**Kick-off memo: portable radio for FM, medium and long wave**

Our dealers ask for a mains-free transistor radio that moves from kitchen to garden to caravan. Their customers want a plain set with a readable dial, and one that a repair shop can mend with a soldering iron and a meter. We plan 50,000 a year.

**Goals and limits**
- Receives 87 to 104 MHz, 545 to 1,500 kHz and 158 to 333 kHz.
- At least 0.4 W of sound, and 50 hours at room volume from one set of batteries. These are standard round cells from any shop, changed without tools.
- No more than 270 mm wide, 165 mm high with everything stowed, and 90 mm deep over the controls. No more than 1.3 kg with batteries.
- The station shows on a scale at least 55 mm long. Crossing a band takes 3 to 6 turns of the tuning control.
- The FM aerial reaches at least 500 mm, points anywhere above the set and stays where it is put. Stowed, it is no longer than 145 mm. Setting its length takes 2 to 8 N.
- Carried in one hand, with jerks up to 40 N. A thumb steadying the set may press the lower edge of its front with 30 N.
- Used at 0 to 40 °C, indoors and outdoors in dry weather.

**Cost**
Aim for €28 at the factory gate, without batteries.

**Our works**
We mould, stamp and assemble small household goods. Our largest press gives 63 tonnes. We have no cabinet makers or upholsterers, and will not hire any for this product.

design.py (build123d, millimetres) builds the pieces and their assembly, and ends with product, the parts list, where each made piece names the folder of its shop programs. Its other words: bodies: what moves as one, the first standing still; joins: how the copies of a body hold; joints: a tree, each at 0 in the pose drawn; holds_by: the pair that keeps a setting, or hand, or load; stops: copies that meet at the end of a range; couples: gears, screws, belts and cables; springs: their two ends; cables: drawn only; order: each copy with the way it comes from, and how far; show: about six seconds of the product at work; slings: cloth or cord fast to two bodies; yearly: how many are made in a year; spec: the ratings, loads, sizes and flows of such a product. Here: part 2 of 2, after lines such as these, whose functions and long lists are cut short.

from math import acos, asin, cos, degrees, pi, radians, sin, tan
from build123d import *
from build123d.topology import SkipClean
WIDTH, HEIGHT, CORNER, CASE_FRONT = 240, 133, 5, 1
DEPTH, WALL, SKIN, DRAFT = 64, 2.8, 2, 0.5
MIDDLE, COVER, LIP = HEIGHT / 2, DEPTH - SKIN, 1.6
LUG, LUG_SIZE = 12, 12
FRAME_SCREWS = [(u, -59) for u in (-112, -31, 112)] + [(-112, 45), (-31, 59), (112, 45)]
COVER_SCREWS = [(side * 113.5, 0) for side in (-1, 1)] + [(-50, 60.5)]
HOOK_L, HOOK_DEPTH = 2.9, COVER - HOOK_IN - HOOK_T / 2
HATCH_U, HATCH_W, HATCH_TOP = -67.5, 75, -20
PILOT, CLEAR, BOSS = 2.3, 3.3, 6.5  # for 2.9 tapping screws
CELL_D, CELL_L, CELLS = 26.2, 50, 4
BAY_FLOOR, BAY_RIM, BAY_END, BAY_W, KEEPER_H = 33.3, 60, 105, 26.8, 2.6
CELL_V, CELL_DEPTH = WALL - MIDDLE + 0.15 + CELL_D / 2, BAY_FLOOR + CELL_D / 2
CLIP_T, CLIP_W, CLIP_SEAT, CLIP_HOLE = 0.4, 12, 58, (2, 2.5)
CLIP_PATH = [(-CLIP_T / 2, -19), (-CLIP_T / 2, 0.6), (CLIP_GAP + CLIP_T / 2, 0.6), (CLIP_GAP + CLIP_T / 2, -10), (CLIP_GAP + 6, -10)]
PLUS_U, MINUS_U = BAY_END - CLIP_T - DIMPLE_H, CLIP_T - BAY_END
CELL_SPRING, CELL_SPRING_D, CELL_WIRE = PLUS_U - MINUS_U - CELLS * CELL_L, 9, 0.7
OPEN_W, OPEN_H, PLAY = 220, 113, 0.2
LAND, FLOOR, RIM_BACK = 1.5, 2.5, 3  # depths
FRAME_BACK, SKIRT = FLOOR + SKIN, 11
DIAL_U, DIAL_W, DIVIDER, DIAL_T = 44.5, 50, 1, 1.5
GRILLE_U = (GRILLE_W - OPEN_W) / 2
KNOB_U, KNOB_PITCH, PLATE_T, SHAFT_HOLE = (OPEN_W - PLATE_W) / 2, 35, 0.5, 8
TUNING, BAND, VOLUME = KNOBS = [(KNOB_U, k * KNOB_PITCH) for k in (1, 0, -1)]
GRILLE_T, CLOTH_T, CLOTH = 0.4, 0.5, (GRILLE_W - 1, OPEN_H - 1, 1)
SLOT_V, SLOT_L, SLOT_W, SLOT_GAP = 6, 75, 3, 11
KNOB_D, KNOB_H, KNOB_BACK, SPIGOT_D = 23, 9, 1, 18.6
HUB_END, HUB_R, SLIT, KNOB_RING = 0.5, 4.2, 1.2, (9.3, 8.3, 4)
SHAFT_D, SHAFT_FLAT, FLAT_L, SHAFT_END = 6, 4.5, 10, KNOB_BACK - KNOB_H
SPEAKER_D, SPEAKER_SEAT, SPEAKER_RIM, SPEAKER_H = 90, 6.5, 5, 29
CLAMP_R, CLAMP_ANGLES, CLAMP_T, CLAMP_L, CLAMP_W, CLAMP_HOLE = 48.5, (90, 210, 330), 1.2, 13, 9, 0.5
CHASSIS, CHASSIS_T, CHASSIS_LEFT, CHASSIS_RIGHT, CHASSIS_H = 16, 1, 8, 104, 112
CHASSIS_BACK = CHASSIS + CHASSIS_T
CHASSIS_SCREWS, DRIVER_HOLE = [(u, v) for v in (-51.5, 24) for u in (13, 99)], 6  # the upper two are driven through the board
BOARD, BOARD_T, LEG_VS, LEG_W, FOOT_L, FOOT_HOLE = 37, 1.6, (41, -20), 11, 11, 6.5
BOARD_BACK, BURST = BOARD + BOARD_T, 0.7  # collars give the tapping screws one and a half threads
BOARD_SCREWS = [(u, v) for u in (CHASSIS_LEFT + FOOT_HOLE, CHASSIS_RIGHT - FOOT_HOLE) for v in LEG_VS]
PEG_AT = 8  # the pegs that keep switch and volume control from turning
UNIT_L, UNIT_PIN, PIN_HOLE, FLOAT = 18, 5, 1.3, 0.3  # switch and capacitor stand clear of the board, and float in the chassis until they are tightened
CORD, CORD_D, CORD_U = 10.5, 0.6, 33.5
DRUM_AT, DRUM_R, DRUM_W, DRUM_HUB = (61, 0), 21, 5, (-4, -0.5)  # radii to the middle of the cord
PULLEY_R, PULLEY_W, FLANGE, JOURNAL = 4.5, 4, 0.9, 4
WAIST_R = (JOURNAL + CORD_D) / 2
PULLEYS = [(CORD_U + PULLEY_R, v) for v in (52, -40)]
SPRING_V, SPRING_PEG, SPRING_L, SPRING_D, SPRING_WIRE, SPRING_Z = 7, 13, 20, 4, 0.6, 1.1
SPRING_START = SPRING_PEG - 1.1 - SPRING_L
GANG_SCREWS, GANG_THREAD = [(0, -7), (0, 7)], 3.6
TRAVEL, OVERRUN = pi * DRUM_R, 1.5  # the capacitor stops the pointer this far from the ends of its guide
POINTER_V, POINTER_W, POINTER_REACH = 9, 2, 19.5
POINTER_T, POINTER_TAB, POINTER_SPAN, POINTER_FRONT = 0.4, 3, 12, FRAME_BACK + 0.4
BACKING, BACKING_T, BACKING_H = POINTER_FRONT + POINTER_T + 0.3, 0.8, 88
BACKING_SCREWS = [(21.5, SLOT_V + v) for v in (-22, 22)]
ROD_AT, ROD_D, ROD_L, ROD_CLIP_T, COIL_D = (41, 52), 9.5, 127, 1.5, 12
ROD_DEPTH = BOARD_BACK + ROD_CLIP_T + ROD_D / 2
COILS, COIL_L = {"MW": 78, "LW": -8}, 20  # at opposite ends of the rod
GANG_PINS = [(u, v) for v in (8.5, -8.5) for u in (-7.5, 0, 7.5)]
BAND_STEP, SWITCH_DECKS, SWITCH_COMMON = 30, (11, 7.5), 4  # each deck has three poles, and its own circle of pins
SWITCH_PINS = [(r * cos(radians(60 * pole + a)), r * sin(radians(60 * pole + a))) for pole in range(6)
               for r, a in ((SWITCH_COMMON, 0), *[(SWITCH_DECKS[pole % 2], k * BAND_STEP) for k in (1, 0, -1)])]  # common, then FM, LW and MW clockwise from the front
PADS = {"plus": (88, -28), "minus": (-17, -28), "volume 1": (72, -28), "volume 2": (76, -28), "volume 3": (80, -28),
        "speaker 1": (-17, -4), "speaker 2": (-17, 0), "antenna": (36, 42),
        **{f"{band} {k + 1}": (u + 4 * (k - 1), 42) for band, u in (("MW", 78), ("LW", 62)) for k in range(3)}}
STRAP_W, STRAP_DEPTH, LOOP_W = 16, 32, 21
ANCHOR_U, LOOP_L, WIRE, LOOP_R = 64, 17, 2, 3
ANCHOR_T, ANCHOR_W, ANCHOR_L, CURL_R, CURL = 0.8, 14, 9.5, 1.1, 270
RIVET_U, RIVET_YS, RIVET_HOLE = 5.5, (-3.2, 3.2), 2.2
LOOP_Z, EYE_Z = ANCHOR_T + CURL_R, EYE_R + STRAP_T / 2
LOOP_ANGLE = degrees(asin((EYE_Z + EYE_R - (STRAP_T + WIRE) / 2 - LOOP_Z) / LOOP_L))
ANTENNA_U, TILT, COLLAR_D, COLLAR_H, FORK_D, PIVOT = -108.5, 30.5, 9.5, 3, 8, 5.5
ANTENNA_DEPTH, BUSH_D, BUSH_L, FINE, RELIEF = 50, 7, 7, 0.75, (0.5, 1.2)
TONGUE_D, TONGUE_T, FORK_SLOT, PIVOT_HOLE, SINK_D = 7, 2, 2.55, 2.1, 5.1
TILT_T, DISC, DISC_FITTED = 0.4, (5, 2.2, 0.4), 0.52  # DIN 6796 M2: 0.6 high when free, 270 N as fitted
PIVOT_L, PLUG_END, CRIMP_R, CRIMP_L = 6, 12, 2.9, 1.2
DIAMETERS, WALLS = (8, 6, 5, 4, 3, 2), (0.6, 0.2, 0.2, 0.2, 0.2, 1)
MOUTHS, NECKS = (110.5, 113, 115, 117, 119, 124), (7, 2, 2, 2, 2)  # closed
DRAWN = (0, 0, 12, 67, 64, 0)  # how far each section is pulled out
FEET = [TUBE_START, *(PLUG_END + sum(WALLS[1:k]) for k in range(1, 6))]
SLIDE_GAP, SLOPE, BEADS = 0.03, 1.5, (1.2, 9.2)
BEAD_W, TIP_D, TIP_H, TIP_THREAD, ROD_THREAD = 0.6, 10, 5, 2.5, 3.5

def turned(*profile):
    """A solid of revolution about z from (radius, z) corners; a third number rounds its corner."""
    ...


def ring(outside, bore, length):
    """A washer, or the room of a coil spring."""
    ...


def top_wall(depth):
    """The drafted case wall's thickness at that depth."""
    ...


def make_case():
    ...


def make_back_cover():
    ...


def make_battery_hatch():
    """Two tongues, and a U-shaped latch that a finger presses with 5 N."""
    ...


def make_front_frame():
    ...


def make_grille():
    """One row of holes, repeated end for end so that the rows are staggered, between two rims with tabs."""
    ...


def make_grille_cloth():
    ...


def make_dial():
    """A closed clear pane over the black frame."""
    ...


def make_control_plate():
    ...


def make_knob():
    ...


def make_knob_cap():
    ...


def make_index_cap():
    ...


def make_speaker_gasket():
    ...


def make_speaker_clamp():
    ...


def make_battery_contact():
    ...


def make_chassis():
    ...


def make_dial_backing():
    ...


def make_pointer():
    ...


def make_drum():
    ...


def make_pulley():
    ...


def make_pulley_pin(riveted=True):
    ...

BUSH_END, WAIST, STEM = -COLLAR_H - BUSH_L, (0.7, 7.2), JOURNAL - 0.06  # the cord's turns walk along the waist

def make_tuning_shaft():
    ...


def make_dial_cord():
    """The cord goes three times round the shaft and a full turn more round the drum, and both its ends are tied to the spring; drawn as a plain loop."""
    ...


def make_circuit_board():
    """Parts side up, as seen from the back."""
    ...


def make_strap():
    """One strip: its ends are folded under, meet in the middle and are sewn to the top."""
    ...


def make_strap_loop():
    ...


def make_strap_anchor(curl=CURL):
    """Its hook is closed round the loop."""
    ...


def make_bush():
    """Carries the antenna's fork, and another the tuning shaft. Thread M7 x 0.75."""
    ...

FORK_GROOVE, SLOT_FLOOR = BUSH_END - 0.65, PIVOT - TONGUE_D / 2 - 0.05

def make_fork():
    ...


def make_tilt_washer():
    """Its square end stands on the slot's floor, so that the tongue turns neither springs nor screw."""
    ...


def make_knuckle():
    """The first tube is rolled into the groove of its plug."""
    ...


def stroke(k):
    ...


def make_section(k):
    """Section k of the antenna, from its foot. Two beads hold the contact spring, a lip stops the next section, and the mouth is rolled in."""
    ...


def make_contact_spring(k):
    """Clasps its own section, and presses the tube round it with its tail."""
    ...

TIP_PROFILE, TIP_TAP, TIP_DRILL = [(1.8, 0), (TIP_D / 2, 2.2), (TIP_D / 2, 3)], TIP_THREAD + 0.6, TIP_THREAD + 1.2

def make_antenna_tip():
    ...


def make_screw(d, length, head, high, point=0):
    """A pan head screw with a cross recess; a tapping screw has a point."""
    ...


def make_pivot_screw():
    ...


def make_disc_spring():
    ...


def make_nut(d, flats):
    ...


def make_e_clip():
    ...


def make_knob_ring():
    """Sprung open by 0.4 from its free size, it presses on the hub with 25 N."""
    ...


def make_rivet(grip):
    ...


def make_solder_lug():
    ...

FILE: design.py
def make_cell():
    """IEC R14 at its largest."""
    return turned((0, 0), (CELL_D / 2, 0), (CELL_D / 2, CELL_L - 1.5), (3.7, CELL_L - 1.5), (3.7, CELL_L), (0, CELL_L))


SPEAKER_TAGS = [(30, v, 17) for v in (-4, 4)]

def make_speaker():
    r = SPEAKER_D / 2
    with BuildPart() as speaker:
        add(turned((0, 10), (8, 13), (r - 5, 2), (r - 4, 0), (r, 0), (r, SPEAKER_RIM), (r - 5, SPEAKER_RIM), (20, 18), (22, 18), (22, SPEAKER_H), (0, SPEAKER_H)))
        with Locations(*[(-u, v, z) for u, v, z in SPEAKER_TAGS]):
            Box(0.6, 3, 7, align=(Align.CENTER, Align.CENTER, Align.MAX))
    return speaker.part


def make_control(body, length, thread, pins, pin_length):
    """The fixed part of a switch or volume control: bush and peg in front, pins behind."""
    with BuildPart() as control:
        add(turned((0, -length), (body / 2, -length), (body / 2, 0), (thread / 2, 0), (thread / 2, 6), (SHAFT_D / 2 + 0.03, 6), (SHAFT_D / 2 + 0.03, -3), (0, -3)))
        with Locations((-PEG_AT, 0, 0)):
            Cylinder(1.1, 1.8)
        with Locations(*[(u, v, -length) for u, v in pins]):
            Cylinder(0.5, pin_length, align=(Align.CENTER, Align.CENTER, Align.MAX))
    return control.part


def make_control_shaft():
    with BuildPart() as shaft:
        add(turned((0, -3), (SHAFT_D / 2, -3), (SHAFT_D / 2, CHASSIS_BACK - SHAFT_END), (0, CHASSIS_BACK - SHAFT_END)))
        with Locations((0, SHAFT_D / 2 - SHAFT_FLAT, CHASSIS_BACK - SHAFT_END)):
            Box(SHAFT_D, SHAFT_D, FLAT_L, align=(Align.CENTER, Align.MAX, Align.MAX), mode=Mode.SUBTRACT)
    return shaft.part


def make_gang():
    with BuildPart() as gang:
        Box(21, 21, UNIT_L, align=(Align.CENTER, Align.CENTER, Align.MAX))
        Hole(SHAFT_D / 2 + 0.03, 8)
        with Locations(*GANG_SCREWS):
            Hole(1.25, GANG_THREAD)
        with Locations(*[(u, v, -UNIT_L) for u, v in GANG_PINS]):
            Cylinder(0.5, UNIT_PIN, align=(Align.CENTER, Align.CENTER, Align.MAX))
    return gang.part


GANG_SHOULDER, GANG_TIP = CHASSIS_BACK - CORD + DRUM_HUB[0], CHASSIS_BACK - CORD + DRUM_HUB[1] - 0.2


def make_gang_shaft():
    with BuildPart() as shaft:
        add(turned((0, -8), (SHAFT_D / 2, -8), (SHAFT_D / 2, GANG_TIP), (1.25, GANG_TIP), (1.25, GANG_TIP - 6), (0, GANG_TIP - 6)))
        with Locations((0, 0, GANG_SHOULDER)), GridLocations(0, 8, 1, 2):
            Box(8, 4, 8, align=(Align.CENTER, Align.CENTER, Align.MIN), mode=Mode.SUBTRACT)
    return shaft.part


def make_ferrite_rod():
    return Cylinder(ROD_D / 2, ROD_L)


def make_rod_clip():
    reach, rise = ROD_AT[1] - LEG_VS[0], ROD_DEPTH - BOARD_BACK
    with BuildPart() as clip:
        with BuildSketch(Plane.YZ):
            with Locations((-4.5, 0)):
                Rectangle(reach + 4.5, 2 * ROD_CLIP_T, align=Align.MIN)
            with Locations((reach, rise)):
                Circle(rise)
                Circle(ROD_D / 2, mode=Mode.SUBTRACT)
        extrude(amount=4.5, both=True)
        Hole(CLEAR / 2)
    return clip.part


# ---------------------------------------------------------------- assembly

def spot(u, v, depth):
    return (u, depth, MIDDLE + v)


def front(u, v, depth):
    """A place whose z points at the listener."""
    return Pos(spot(u, v, depth)) * Rot(90, 0, 0)


def rear(u, v, depth):
    """A place whose z points to the back."""
    return front(u, v, depth) * Rot(0, 180, 0)


SWIVEL = Pos(ANTENNA_U, ANTENNA_DEPTH, HEIGHT + COLLAR_H)
PIVOT_AT = (ANTENNA_U, ANTENNA_DEPTH, HEIGHT + COLLAR_H + PIVOT)
MAST = Pos(PIVOT_AT) * Rot(0, 90 - TILT, 0) * Pos(0, (FORK_SLOT - TONGUE_T) / 2, 0)
CLUTCH = Pos(PIVOT_AT) * Rot(90, 0, 0) * Pos(0, 0, TONGUE_T - FORK_SLOT / 2)  # the tongue's near face
SECTIONS = [MAST * Pos(0, 0, FEET[k] + sum(DRAWN[:k + 1])) for k in range(6)]
SLEEVE = Pos(0, 0, (sum(BEADS) + BEAD_W) / 2)
UNDER_TOP = HEIGHT - top_wall(ANTENNA_DEPTH - 3)
ANCHORS = [Pos(side * ANCHOR_U, STRAP_DEPTH, HEIGHT) * Rot(0, 0, 90 - 90 * side) for side in (-1, 1)]
RIVETS = [place * Pos(RIVET_U, y, 0) for place in ANCHORS for y in RIVET_YS]
GRIP = round(top_wall(STRAP_DEPTH), 2)
CLAMPS = [front(GRILLE_U, 0, SPEAKER_SEAT + SPEAKER_RIM) * Rot(0, 0, a) * Pos(CLAMP_R, 0, -CLAMP_T) for a in CLAMP_ANGLES]
VOLUME_L, VOLUME_PINS = 10, [(5, 4), (0, 6), (-5, 4), (-3, -4), (3, -4)]  # the track's quiet end, the wiper, its loud end, and the switch
FLIP, ALONG_X = Rot(180, 0, 0), Rot(0, 90, 0)

if __name__ == "__main__":
    knob, index_cap, bush, pulley, pin = make_knob(), make_index_cap(), make_bush(), make_pulley(), make_pulley_pin()
    loop, anchor, clamp, contact, cell = make_strap_loop(), make_strap_anchor(), make_speaker_clamp(), make_battery_contact(), make_cell()
    short_screw, long_screw = make_screw(2.9, 6.5, 5.5, 2.4, point=True), make_screw(2.9, 9.5, 5.5, 2.4, point=True)
    gang_screw, drum_screw, cover_screw = make_screw(2.5, 4, 5, 2.1), make_screw(2.5, 5, 5, 2.1), make_screw(3, 6, 5.6, 2.4)
    nut, e_clip, rivet, rod_clip = make_nut(BUSH_D, 10), make_e_clip(), make_rivet(ANCHOR_T + GRIP + 0.3), make_rod_clip()
    knob_ring, insert = make_knob_ring(), turned((1.5, 0), (1.5, -4), (2, -4), (2, 0))
    disc, coil = make_disc_spring(), ring(COIL_D, ROD_D + 0.1, COIL_L)
    assembly = Compound(children=[
        front(0, 0, 0) * make_case(),  # Case-1
        front(0, 0, 0) * make_front_frame(),  # Front frame-1
        front(0, 0, COVER) * make_back_cover(),  # Back cover-1
        front(GRILLE_U, 0, FLOOR) * make_grille_cloth(),  # Grille cloth-1
        front(GRILLE_U, 0, FLOOR - CLOTH_T) * make_grille(),  # Grille-1
        front(DIAL_U, 0, FLOOR) * make_dial(),  # Dial-1
        front(KNOB_U, 0, FLOOR) * make_control_plate(),  # Control plate-1
        *[front(*at, KNOB_BACK) * knob for at in KNOBS],  # Knob
        *[front(*at, KNOB_BACK - HUB_END - 0.5) * knob_ring for at in KNOBS],  # Knob ring
        front(*TUNING, SHAFT_END) * make_knob_cap(),  # Knob cap-1
        *[front(*at, SHAFT_END) * index_cap for at in (BAND, VOLUME)],  # Index cap
        rear(GRILLE_U, 0, FRAME_BACK) * make_speaker_gasket(),  # Speaker gasket-1
        rear(GRILLE_U, 0, SPEAKER_SEAT) * make_speaker(),  # Speaker-1
        *[place * Pos(-CLAMP_HOLE, 0, 0) * clamp for place in CLAMPS],  # Speaker clamp
        *[place * FLIP * long_screw for place in CLAMPS],  # Clamp screw
        front(0, 0, 0) * make_chassis(),  # Chassis-1
        *[rear(*at, CHASSIS_BACK) * long_screw for at in CHASSIS_SCREWS],  # Chassis screw
        *[front(*at, CORD) * pulley for at in PULLEYS],  # Pulley
        *[front(*at, CHASSIS) * pin for at in PULLEYS],  # Pulley pin
        front(*TUNING, CHASSIS - COLLAR_H) * bush,  # Bush-1
        rear(*TUNING, CHASSIS_BACK) * ring(11, BUSH_D + 0.2, 0.5),  # Bush washer-1
        rear(*TUNING, CHASSIS_BACK + 0.5) * nut,  # Bush nut-1
        front(*TUNING, CHASSIS - COLLAR_H) * make_tuning_shaft(),  # Tuning shaft-1
        rear(*TUNING, CHASSIS + BUSH_L + 0.1) * e_clip,  # E-clip-1
        front(*DRUM_AT, CHASSIS_BACK) * make_gang(),  # Tuning capacitor-1
        front(*DRUM_AT, CHASSIS_BACK) * make_gang_shaft(),  # Capacitor shaft-1
        *[front(*DRUM_AT, CHASSIS) * Pos(at) * gang_screw for at in GANG_SCREWS],  # Capacitor screw
        front(*DRUM_AT, CORD) * make_drum(),  # Drum-1

        front(*DRUM_AT, CORD - DRUM_HUB[1]) * ring(6, 2.7, 0.5),  # Drum washer-1
        front(*DRUM_AT, CORD - DRUM_HUB[1] - 0.5) * drum_screw,  # Drum screw-1
        front(0, 0, CORD) * make_dial_cord(),  # Dial cord-1
        front(*DRUM_AT, CORD) * Pos(SPRING_START, SPRING_V, SPRING_Z) * ALONG_X * ring(SPRING_D, SPRING_D - 2 * SPRING_WIRE, SPRING_L),  # Cord spring-1
        front(0, 0, 0) * make_dial_backing(),  # Dial backing-1
        *[front(*at, CHASSIS - BACKING_T) * short_screw for at in BACKING_SCREWS],  # Backing screw
        front(CORD_U, POINTER_V, POINTER_FRONT) * make_pointer(),  # Pointer-1
        front(*BAND, CHASSIS_BACK) * make_control(25, UNIT_L, 9, SWITCH_PINS, UNIT_PIN),  # Band switch-1
        front(*BAND, CHASSIS_BACK) * make_control_shaft(),  # Band shaft-1
        front(*BAND, CHASSIS) * make_nut(9, 12),  # Switch nut-1
        front(*VOLUME, CHASSIS_BACK) * make_control(17, VOLUME_L, BUSH_D, VOLUME_PINS, 3),  # Volume control-1
        front(*VOLUME, CHASSIS_BACK) * make_control_shaft(),  # Volume shaft-1
        front(*VOLUME, CHASSIS) * nut,  # Bush nut-2
        rear(0, 0, BOARD) * make_circuit_board(),  # Circuit board-1
        *[rear(*at, BOARD_BACK) * short_screw for at in BOARD_SCREWS[1::2]],  # Board screw
        *[rear(*at, BOARD_BACK) * rod_clip for at in BOARD_SCREWS[::2]],  # Rod clip
        *[rear(*at, BOARD_BACK + 2 * ROD_CLIP_T) * long_screw for at in BOARD_SCREWS[::2]],  # Clip screw
        Pos(spot(*ROD_AT, ROD_DEPTH)) * ALONG_X * make_ferrite_rod(),  # Ferrite rod-1
        Pos(spot(COILS["MW"] - COIL_L / 2, ROD_AT[1], ROD_DEPTH)) * ALONG_X * coil,  # MW coil-1
        Pos(spot(COILS["LW"] - COIL_L / 2, ROD_AT[1], ROD_DEPTH)) * ALONG_X * coil,  # LW coil-1
        *[rear(*at, LUG + 2.5) * long_screw for at in FRAME_SCREWS],  # Frame screw
        *[rear(side * BAY_END, CELL_V, CLIP_SEAT) * Rot(0, 0, 90 + 90 * side) * contact for side in (-1, 1)],  # Battery contact
        Pos(spot(MINUS_U, CELL_V, CELL_DEPTH)) * ALONG_X * ring(CELL_SPRING_D, CELL_SPRING_D - 2 * CELL_WIRE, CELL_SPRING),  # Battery spring-1
        *[Pos(spot(PLUS_U - k * CELL_L, CELL_V, CELL_DEPTH)) * ALONG_X * cell for k in range(CELLS, 0, -1)],  # Cell
        front(0, 0, COVER) * make_battery_hatch(),  # Battery hatch-1
        *[rear(*at, COVER) * insert for at in COVER_SCREWS],  # Insert
        *[rear(*at, DEPTH) * cover_screw for at in COVER_SCREWS],  # Cover screw
        *[place * anchor for place in ANCHORS],  # Strap anchor
        *[place * Pos(0, 0, ANCHOR_T) * rivet for place in RIVETS],  # Rivet
        *[place * Pos(0, 0, -GRIP - 0.3) * ring(5, 2.2, 0.3) for place in RIVETS],  # Rivet washer
        *[place * Pos(0, 0, LOOP_Z) * Rot(0, -LOOP_ANGLE, 0) * loop for place in ANCHORS],  # Strap loop
        Pos(0, STRAP_DEPTH, HEIGHT) * make_strap(),  # Strap-1
        SWIVEL * bush,  # Bush-2
        Pos(ANTENNA_U, ANTENNA_DEPTH, UNDER_TOP) * FLIP * make_solder_lug(),  # Solder lug-1
        Pos(ANTENNA_U, ANTENNA_DEPTH, UNDER_TOP - 0.4) * FLIP * nut,  # Bush nut-3
        SWIVEL * make_fork(),  # Fork-1
        SWIVEL * Pos(0, 0, BUSH_END) * FLIP * ring(9, 4.3, 0.5),  # Swivel washer-1
        SWIVEL * Pos(0, 0, FORK_GROOVE) * FLIP * e_clip,  # E-clip-2
        MAST * make_knuckle(),  # Knuckle-1
        CLUTCH * make_tilt_washer(),  # Tilt washer-1
        CLUTCH * Pos(0, 0, TILT_T) * disc,  # Disc spring-1
        CLUTCH * Pos(0, 0, TILT_T + 2 * DISC_FITTED) * FLIP * disc,  # Disc spring-2
        CLUTCH * Pos(0, 0, TILT_T + 2 * DISC_FITTED) * make_pivot_screw(),  # Pivot screw-1
        SECTIONS[0] * make_section(0),  # Tube 8-1
        SECTIONS[1] * make_section(1),  # Tube 6-1
        SECTIONS[2] * make_section(2),  # Tube 5-1
        SECTIONS[3] * make_section(3),  # Tube 4-1
        SECTIONS[4] * make_section(4),  # Tube 3-1
        SECTIONS[5] * make_section(5),  # Antenna rod-1
        SECTIONS[1] * SLEEVE * make_contact_spring(1),  # Contact spring 6-1
        SECTIONS[2] * SLEEVE * make_contact_spring(2),  # Contact spring 5-1
        SECTIONS[3] * SLEEVE * make_contact_spring(3),  # Contact spring 4-1
        SECTIONS[4] * SLEEVE * make_contact_spring(4),  # Contact spring 3-1
        SECTIONS[5] * SLEEVE * make_contact_spring(5),  # Contact spring 2-1
        SECTIONS[5] * Pos(0, 0, MOUTHS[5] - FEET[5] - TIP_THREAD) * make_antenna_tip(),  # Antenna tip-1
    ])


# ---------------------------------------------------------------- product

def made(name, material, finish, **more):
    return {name: {"folder": name.lower().replace(" ", "_"), "material": material, "finish": finish, **more}}


def bought(names, what, finish=None, material=None, **more):
    looks = {"finish": finish, "material": material} if finish else {}
    return {name: {"bought": what, **looks, **more} for name in names.split(", ")}


def thread(male, d, pitch, start, end, at=(0, 0)):
    return {"male": male, "d": d, "pitch": pitch, "from": [*at, start], "to": [*at, end]}


def copies(name, count):
    return [f"{name}-{k + 1}" for k in range(count)]


def put(names, way=None, travel=30, **more):
    return {"put": names.split(", ") if isinstance(names, str) else names, **({"from": way, "travel": travel} if way else {}), **more}


def wire(colour, *points):
    return {"d": 1.2, "finish": f"{colour} plastic", "through": [["cabinet", at, way] for at, way in points]}


def pin_of_volume(k):
    return spot(VOLUME[0] + VOLUME_PINS[k][0], VOLUME[1] + VOLUME_PINS[k][1], CHASSIS_BACK + VOLUME_L + 3)


FORE, AFT, UP, DOWN, RIGHT, LEFT = [0, -1, 0], [0, 1, 0], [0, 0, 1], [0, 0, -1], [1, 0, 0], [-1, 0, 0]
OUT = [cos(radians(TILT)), 0, sin(radians(TILT))]
IN = [-x for x in OUT]
TUBES = [f"Tube {d}" for d in DIAMETERS[:5]] + ["Antenna rod"]
SLEEVES = [None] + [f"Contact spring {d}" for d in DIAMETERS[1:]]
POINTER_RANGE = [SLOT_V - POINTER_V + end * TRAVEL / 2 for end in (-1, 1)]
SPRING_ENDS = [spot(DRUM_AT[0] + SPRING_START + s, DRUM_AT[1] + SPRING_V, CORD - SPRING_Z) for s in (SPRING_L, 0)]
CONTACT_TAGS = [spot(side * (BAY_END + CLIP_PATH[-1][0] - CLIP_HOLE[1]), CELL_V, CLIP_SEAT + CLIP_PATH[-1][1]) for side in (-1, 1)]
BACK_EDGE = spot(0, LIP + PLAY - MIDDLE, DEPTH)
STEEL, BRASS, BLACK = "steel DC01", "brass C260", "black plastic"

product = {
    "name": "Portable three-band transistor radio",
    "yearly": 50000,
    "pieces": {
        **made("Case", "ABS", "#141617 plastic"),
        **made("Front frame", "ABS", "#161512 plastic"),
        **made("Back cover", "ABS", "#141617 plastic"),
        **made("Grille", "aluminium 5052-H32", "aluminium"),
        **made("Grille cloth", "fabric", "black fabric"),
        **made("Dial", "acrylic", "clear"),
        **made("Control plate", "aluminium 5052-H32", "aluminium"),
        **made("Knob", "ABS", BLACK),
        **made("Knob cap", "aluminium 1050-H14", "polished aluminium"),
        **made("Index cap", "aluminium 1050-H14", "polished aluminium"),
        **made("Speaker gasket", "foam", "black foam"),
        **made("Speaker clamp", STEEL, "zinc steel"),
        **made("Chassis", STEEL, "zinc steel"),
        **made("Dial backing", STEEL, "#e8dcc4 paint"),
        **made("Pointer", BRASS, "#c8352b paint"),
        **made("Drum", "acetal (POM)", "white plastic"),
        **made("Pulley", "acetal (POM)", "white plastic"),
        **made("Pulley pin", "cold-heading steel C10C", "zinc steel", set=True),
        **made("Tuning shaft", "brass C360", "brass"),
        **made("Bush", "brass C360", "chrome", threads=[thread(True, BUSH_D, FINE, -COLLAR_H - RELIEF[1], BUSH_END)]),
        **made("Cord spring", "spring steel", "steel"),
        **made("Circuit board", "FR4", "green"),
        **made("Battery contact", BRASS, "nickel", flexible=True),
        **made("Battery spring", "spring steel", "nickel"),
        **made("Battery hatch", "ABS", "#141617 plastic"),
        **made("Strap", "leather", "#15181b"),
        **made("Strap loop", "mild steel S235", "chrome"),
        **made("Strap anchor", STEEL, "blackened steel", set=True),
        **made("Fork", "brass C360", "chrome", threads=[{"male": False, "d": 2, "pitch": 0.4, "from": [0, FORK_SLOT / 2, PIVOT], "to": [0, FORK_D / 2, PIVOT]}]),
        **made("Tilt washer", "phosphor bronze", "bronze"),
        **made("Knuckle", "brass C360", "chrome"),
        **{name: piece for tube in TUBES[:5] for name, piece in made(tube, BRASS, "nickel", set=True).items()},
        **made("Antenna rod", BRASS, "nickel", set=True, threads=[thread(True, 2, 0.4, MOUTHS[5] - FEET[5] - ROD_THREAD, MOUTHS[5] - FEET[5])]),
        **{name: piece for sleeve in SLEEVES[1:5] for name, piece in made(sleeve, "phosphor bronze", "bronze", flexible=True).items()},
        **made(SLEEVES[5], "stainless spring steel 301", "steel", flexible=True),  # bronze would set in so small a curl
        **made("Antenna tip", BRASS, "chrome", threads=[thread(False, 2, 0.4, 0, TIP_TAP)]),
        **bought("Speaker", "loudspeaker 90 mm 8 ohm 1 W", "zinc steel", "steel", grams=170),
        **bought("Tuning capacitor", "film tuning capacitor, 2 x 280 pF + 2 x 20 pF, 180 degrees, closing clockwise", "white plastic", "PS", grams=14,
                 threads=[thread(False, 2.5, 0.45, 0, -GANG_THREAD, at) for at in GANG_SCREWS]),
        **bought("Capacitor shaft", "film tuning capacitor, 2 x 280 pF + 2 x 20 pF, 180 degrees, closing clockwise", "brass", "brass", grams=3,
                 threads=[thread(False, 2.5, 0.45, GANG_TIP, GANG_TIP - 6)]),
        **bought("Band switch", "rotary switch, 2 decks, 6 poles, 3 ways, 30 degree detents", "grey plastic", "PBT-GF30", grams=22, threads=[thread(True, 9, FINE, 0, 6)]),
        **bought("Band shaft", "rotary switch, 2 decks, 6 poles, 3 ways, 30 degree detents", "aluminium", "aluminium", grams=3),
        **bought("Volume control", "potentiometer 10 k log with switch 1 A", "zinc steel", "steel", grams=10, threads=[thread(True, BUSH_D, FINE, 0, 6)]),
        **bought("Volume shaft", "potentiometer 10 k log with switch 1 A", "aluminium", "aluminium", grams=3),
        **bought("Ferrite rod", "ferrite rod 9.5 x 127", "dark grey", "ferrite", grams=44),
        **bought("MW coil", "tapped aerial coil 300 uH, on a sleeve for a 9.5 rod", "copper", "copper", grams=2),
        **bought("LW coil", "tapped aerial coil 2.2 mH, on a sleeve for a 9.5 rod", "copper", "copper", grams=4),
        **bought("Knob ring", "slit spring ring 8 x 0.5 x 4 for the hub of a 6 mm push-on knob", "blackened steel", "spring steel", grams=0.3, flexible=True),
        **bought("Rod clip", "nylon P-clip 9.5", "white plastic", "PA6", grams=1),
        **bought("Dial cord", "braided dial cord 0.6", "white cord", "cord", grams=0.3, flexible=True),
        **bought("Cell", "C cell R14 1.5 V", "blue paint", "steel", grams=50),
        **bought("Solder lug", "toothed locking solder lug M7", "tin", "brass", grams=0.25),
        **bought("Bush washer", "toothed lock washer M7", "zinc steel", "steel", grams=0.2),
        **bought("Bush nut", "panel nut M7 x 0.75", "nickel", "brass", grams=1, threads=[thread(False, BUSH_D, FINE, 0, 2)]),
        **bought("Switch nut", "panel nut M9 x 0.75", "nickel", "brass", grams=1, threads=[thread(False, 9, FINE, 0, 2)]),
        **bought("Pivot screw", "slotted cheese head screw ISO 1207 M2 x 6, steel 8.8, brass-plated, with locking patch", "brass", "steel", grams=0.2,
                 threads=[thread(True, 2, 0.4, 0, -PIVOT_L)]),
        **bought("Backing screw, Board screw", "TAPPING 2.9x6.5"),
        **bought("Chassis screw, Clamp screw, Clip screw, Frame screw", "TAPPING 2.9x9.5"),
        **bought("Capacitor screw", "ISO7045 M2.5x4"),
        **bought("Drum screw", "ISO7045 M2.5x5"),
        **bought("Cover screw", "ISO7045 M3x6"),
        **bought("Insert", "INSERT M3x4"),
        **bought("Drum washer", "ISO7089 M2.5"),
        **bought("Rivet washer", "ISO7089 M2"),
        **bought("Rivet", f"RIVET 2x{ANCHOR_T + GRIP + 0.3:.2f}"),
        **bought("E-clip", "DIN6799 3.2"),
        **bought("Swivel washer", "DIN137 M4"),
        **bought("Disc spring", "conical spring washer DIN 6796 M2, 5 x 2.2 x 0.4, 0.6 high when free", "blackened steel", "spring steel", grams=0.05),
    },
    "bodies": {
        "cabinet": ["Case-1"],
        "tuning knob": ["Tuning shaft-1", "Knob-1", "Knob ring-1", "Knob cap-1", "E-clip-1"],
        "drum": ["Drum-1", "Capacitor shaft-1", "Drum washer-1", "Drum screw-1", "Cord spring-1"],
        "top pulley": ["Pulley-1"], "bottom pulley": ["Pulley-2"], "pointer": ["Pointer-1"],
        "band knob": ["Band shaft-1", "Knob-2", "Knob ring-2", "Index cap-1"],
        "volume knob": ["Volume shaft-1", "Knob-3", "Knob ring-3", "Index cap-2"],
        "left loop": ["Strap loop-1"], "right loop": ["Strap loop-2"],
        "fork": ["Fork-1", "E-clip-2", "Swivel washer-1", "Tilt washer-1", "Disc spring-1", "Disc spring-2", "Pivot screw-1"],
        "section 0": ["Knuckle-1", "Tube 8-1"],
        **{f"section {k}": [f"{TUBES[k]}-1", f"{SLEEVES[k]}-1"] + ["Antenna tip-1"] * (k == 5) for k in range(1, 6)},
    },
    "joins": [
        ["Grille cloth-1", "Front frame-1", "glue"], ["Grille-1", "Front frame-1", "glue"], ["Dial-1", "Front frame-1", "glue"],
        ["Control plate-1", "Front frame-1", "glue"], ["Battery hatch-1", "Back cover-1", "snap"], ["Speaker gasket-1", "Front frame-1", "glue"],
        ["Knob-1", "Tuning shaft-1", "press"], ["Knob-2", "Band shaft-1", "press"], ["Knob-3", "Volume shaft-1", "press"],  # pushed on; the rings close the slit hubs
        *[[f"Knob ring-{k}", f"Knob-{k}", "clamp"] for k in (1, 2, 3)],
        ["Knob cap-1", "Knob-1", "glue"], ["Index cap-1", "Knob-2", "glue"], ["Index cap-2", "Knob-3", "glue"],
        *[[pin, "Chassis-1", "stake"] for pin in copies("Pulley pin", 2)],
        *[[insert, "Case-1", "press"] for insert in copies("Insert", 3)],  # knurled, and melted in with a hot tip
        *[[contact, "Case-1", "snap"] for contact in copies("Battery contact", 2)],  # the barbs bite into a plain wall
        *[[clip, "Ferrite rod-1", "clamp"] for clip in copies("Rod clip", 2)],
        *[[f"{band} coil-1", "Ferrite rod-1", "glue"] for band in COILS],  # waxed, once they are slid into tune
        ["Battery spring-1", "Battery contact-1", "solder"],  # on the bench, like the leads, before the contacts go on the case
        ["Band switch-1", "Circuit board-1", "solder"], ["Tuning capacitor-1", "Circuit board-1", "solder"],  # last, when their nut and screws are tight
        ["Tube 8-1", "Knuckle-1", "crimp"], ["Antenna tip-1", "Antenna rod-1", "glue"],  # thread lock
        *[[f"{SLEEVES[k]}-1", f"{TUBES[k]}-1", "snap"] for k in range(1, 6)],  # each clasps its section between two beads
    ],
    "joints": [
        {"name": "tune", "type": "hinge", "on": "cabinet", "moves": "tuning knob", "at": spot(*TUNING, CHASSIS), "axis": AFT, "range": [degrees(s / WAIST_R) for s in POINTER_RANGE],
         "holds_by": ["Dial cord-1", "Tuning shaft-1"]},  # beyond either end the knob turns on and the cord slips
        {"name": "drum", "type": "hinge", "on": "cabinet", "moves": "drum", "at": spot(*DRUM_AT, CORD), "axis": AFT, "range": [degrees(s / DRUM_R) for s in POINTER_RANGE],
         "holds_by": ["Capacitor shaft-1", "Tuning capacitor-1"]},
        *[{"name": name, "type": "hinge", "on": "cabinet", "moves": name, "at": spot(*at, CORD), "axis": AFT} for name, at in zip(("top pulley", "bottom pulley"), PULLEYS)],
        {"name": "pointer", "type": "slide", "on": "cabinet", "moves": "pointer", "at": spot(CORD_U, POINTER_V, BACKING), "axis": UP, "range": POINTER_RANGE},
        {"name": "band", "type": "hinge", "on": "cabinet", "moves": "band knob", "at": spot(*BAND, CHASSIS), "axis": AFT, "range": [-BAND_STEP, BAND_STEP], "holds_by": ["Band shaft-1", "Band switch-1"]},
        {"name": "volume", "type": "hinge", "on": "cabinet", "moves": "volume knob", "at": spot(*VOLUME, CHASSIS), "axis": AFT, "range": [0, 300], "holds_by": ["Volume shaft-1", "Volume control-1"]},
        *[{"name": name, "type": "hinge", "on": "cabinet", "moves": name, "at": [side * ANCHOR_U, STRAP_DEPTH, HEIGHT + LOOP_Z], "axis": [0, -side, 0], "range": [0, 170], "holds_by": "hand"}
          for name, side in (("left loop", -1), ("right loop", 1))],
        {"name": "swing", "type": "hinge", "on": "cabinet", "moves": "fork", "at": PIVOT_AT, "axis": UP, "holds_by": ["Swivel washer-1", "Bush-2"]},
        {"name": "tilt", "type": "hinge", "on": "fork", "moves": "section 0", "at": PIVOT_AT, "axis": FORE, "range": [-TILT, 180 - TILT], "holds_by": ["Tilt washer-1", "Knuckle-1"]},
        # The pivot screw sets the disc springs, which press washer and tongue on the far cheek: the tilt slips at 0.2 N m, and the open antenna weighs 0.06 N m
        *[{"name": f"draw {k}", "type": "slide", "on": f"section {k - 1}", "moves": f"section {k}", "at": SECTIONS[k].position, "axis": OUT,
           "range": [-DRAWN[k], stroke(k) - DRAWN[k]], "holds_by": [f"{SLEEVES[k]}-1", f"{TUBES[k - 1]}-1"]} for k in range(1, 6)],
    ],

    "stops": [
        *[{"joint": "pointer", "at": end + side * OVERRUN, "between": ["Pointer-1", "Dial backing-1"]} for end, side in zip(POINTER_RANGE, (-1, 1))],  # the capacitor's own stops come first
        *[{"joint": "tilt", "at": end, "between": ["Knuckle-1", "Fork-1"]} for end in (-TILT, 180 - TILT)],
        *[{"joint": f"draw {k}", "at": stroke(k) - DRAWN[k], "between": [f"{TUBES[k]}-1", f"{TUBES[k - 1]}-1"]} for k in range(1, 6)],
        *[{"joint": f"draw {k}", "at": -DRAWN[k], "between": [f"{TUBES[k]}-1", f"{TUBES[k - 1]}-1" if k > 1 else "Knuckle-1"]} for k in range(1, 6)],
    ],
    # The pointer is no wheel: it is pinched on the cord's straight run, and lacquered there once it is set
    "couples": [{"follows": follower, "drive": drive, "ratio": ratio, "between": between, "belt": "Dial cord-1"} for follower, drive, ratio, between in (
        ("drum", "tune", WAIST_R / DRUM_R, ["Drum-1", "Tuning shaft-1"]), ("pointer", "drum", radians(DRUM_R), ["Pointer-1", "Drum-1"]),
        ("top pulley", "drum", DRUM_R / PULLEY_R, ["Pulley-1", "Drum-1"]), ("bottom pulley", "drum", DRUM_R / PULLEY_R, ["Pulley-2", "Drum-1"]))],
    "slings": [["Strap-1", "left loop", "right loop"]],  # its ends are sewn to its own top after threading
    "springs": [
        {"copy": "Cord spring-1", "from": ["drum", SPRING_ENDS[0]], "to": ["drum", SPRING_ENDS[1]]},
        {"copy": "Battery spring-1", "from": ["cabinet", spot(MINUS_U, CELL_V, CELL_DEPTH)], "to": ["cabinet", spot(MINUS_U + CELL_SPRING, CELL_V, CELL_DEPTH)]},
    ],
    "cables": [
        {"d": CORD_D, "finish": "white cord", "through": [["drum", SPRING_ENDS[1], LEFT], ["drum", spot(DRUM_AT[0] - (DRUM_R ** 2 - SPRING_V ** 2) ** 0.5, SPRING_V, CORD), LEFT]]},
        wire("red", (CONTACT_TAGS[1], FORE), (spot(111, -30, 42), UP), (spot(104, -30, 29), LEFT), (pin_of_volume(4), DOWN)),
        wire("orange", (pin_of_volume(3), UP), (spot(87.5, -33, 30), UP), (spot(*PADS["plus"], BOARD), AFT)),
        wire("black", (CONTACT_TAGS[0], FORE), (spot(-111, -30, 40), UP), (spot(HATCH_U, -8, 40), RIGHT), (spot(*PADS["minus"], BOARD_BACK), FORE)),
        *[wire("grey", (pin_of_volume(k), UP), (spot(*PADS[f"volume {k + 1}"], BOARD), AFT)) for k in range(3)],
        *[wire("white", (spot(GRILLE_U + u, v, SPEAKER_SEAT + z), AFT), (spot(*PADS[f"speaker {k + 1}"], BOARD), AFT)) for k, (u, v, z) in enumerate(SPEAKER_TAGS)],
        wire("yellow", ((ANTENNA_U + 13, ANTENNA_DEPTH, UNDER_TOP - 0.4), DOWN), (spot(-20, 42, 54), RIGHT), (spot(*PADS["antenna"], BOARD_BACK), FORE)),
        *[{**wire("brown", (spot(u + 4 * (k - 2), ROD_AT[1] - COIL_D / 2, ROD_DEPTH), DOWN), (spot(*PADS[f"{band} {k}"], BOARD_BACK), FORE)), "d": 0.4} for band, u in COILS.items() for k in (1, 2, 3)],
    ],
    "order": [
        {"group": "board", "steps": [put("Circuit board-1"), put("Tuning capacitor-1, Capacitor shaft-1", FORE), put("Band switch-1, Band shaft-1", FORE)]},
        {"group": "aerial", "steps": [put("Ferrite rod-1"), put("MW coil-1", RIGHT, 40), put("Rod clip-1", LEFT, 50), put("Rod clip-2", RIGHT), put("LW coil-1", LEFT)]},
        {"group": "chassis", "steps": [
            put("Chassis-1"), put(copies("Pulley", 2), FORE), put(copies("Pulley pin", 2), FORE),
            put("Bush-1", FORE), *[put(name, path=[[0, 10, 0], [0, 0, 40]]) for name in ("Bush washer-1", "Bush nut-1")], put("Tuning shaft-1", FORE), put("E-clip-1", UP, 10),
            put("Volume control-1, Volume shaft-1", AFT, 50), put("Bush nut-2", FORE),
            put("@board", AFT, 50), put(copies("Board screw", 2), AFT), put("@aerial", AFT), put(copies("Clip screw", 2), AFT), put(copies("Capacitor screw", 2), FORE), put("Switch nut-1", FORE),
            put("Drum-1", FORE), put("Drum washer-1", FORE), put("Drum screw-1", FORE), put("Dial cord-1", in_place="wound"), put("Cord spring-1", FORE),
            put("Dial backing-1", FORE), put(copies("Backing screw", 2), FORE), put("Pointer-1", FORE)]},
        {"group": "receiver", "steps": [
            put("Front frame-1"), put("Grille cloth-1", FORE), put("Grille-1", FORE), put("Dial-1", FORE), put("Control plate-1", FORE),
            put("Speaker gasket-1", AFT), put("Speaker-1", AFT), put(copies("Speaker clamp", 3), AFT), put(copies("Clamp screw", 3), AFT),
            put("@chassis", AFT, 50), put(copies("Chassis screw", 4), AFT, 50)]},
        *[{"group": f"foot {k}", "steps": [put(f"{SLEEVES[k]}-1"), put(f"{TUBES[k]}-1", OUT, 20)]} for k in range(1, 6)],  # the beads are raised on each side of the spring
        {"group": "antenna", "steps": [
            put("@foot 5"), *[put(f"@foot {k}", IN, 120) for k in range(4, 0, -1)], put("Knuckle-1", IN), put("Tube 8-1", OUT, 280), put("Antenna tip-1", OUT),
            put("Tilt washer-1", FORE), put("Fork-1", DOWN), put("Disc spring-1", FORE), put("Disc spring-2", FORE), put("Pivot screw-1", FORE)]},
        *[{"group": f"hanger {k}", "steps": [put(f"Strap loop-{k}"), put(f"Strap anchor-{k}", way)]} for k, way in ((1, RIGHT), (2, LEFT))],
        *[{"group": f"knob {k}", "steps": [put(f"Knob-{k}"), put(f"Knob ring-{k}", AFT)]} for k in (1, 2, 3)],
        {"group": "minus contact", "steps": [put("Battery contact-1"), put("Battery spring-1", RIGHT)]},
        put("Case-1"), put(copies("Insert", 3), AFT),
        put("@hanger 1, @hanger 2", UP), put(copies("Rivet washer", 4), DOWN, 10), put(copies("Rivet", 4), UP), put("Strap-1", in_place="threaded"),
        put("Bush-2", UP), put("Solder lug-1", DOWN, 10), put("Bush nut-3", DOWN, 10), put("@antenna", UP), put("Swivel washer-1", DOWN, 10), put("E-clip-2", AFT),
        put("@receiver", FORE, 70), put(copies("Frame screw", len(FRAME_SCREWS)), AFT, 60), put("@minus contact, Battery contact-2", AFT),
        put("@knob 1, @knob 2, @knob 3", FORE), put("Knob cap-1, Index cap-1, Index cap-2", FORE),
        put("Back cover-1", turn={"at": BACK_EDGE, "axis": LEFT, "angle": 5}, path=[[0, 0, HOOK_L], [0, 30, 0]]), put(copies("Cover screw", 3), AFT),
        *[put(f"Cell-{k + 1}", path=[[-k * CELL_L, 0, 0], [0, 40, 0]]) for k in range(CELLS - 1, 0, -1)], put("Cell-1", AFT, 40),
        put("Battery hatch-1", turn={"at": BACK_EDGE, "axis": LEFT, "angle": 20}, path=[[0, 0.5, 1.5], [0, 30, 0]]),
    ],
    "show": [
        {"move": {"tilt": 30, "draw 1": 60, "draw 2": 50}, "seconds": 1.2},
        {"move": {"volume": 160}, "seconds": 0.8},
        {"move": {"band": -30}, "seconds": 0.5},
        {"move": {"tune": -800}, "seconds": 1.5},
        {"move": {"tune": 600, "swing": 40}, "seconds": 2},
    ],
    "spec": {"grams": 1100, "volts": 6, "watts": 0.8, "loads": [{"on": "Strap-1", "newtons": 40, "way": UP}, {"on": "Front frame-1", "newtons": 30, "way": AFT, "at": spot(0, -OPEN_H / 2, LAND)}],
             "work": [{"drive": "tune", "by": "finger", "out": "pointer", "travel": 65, "newtons": 1}]},
}
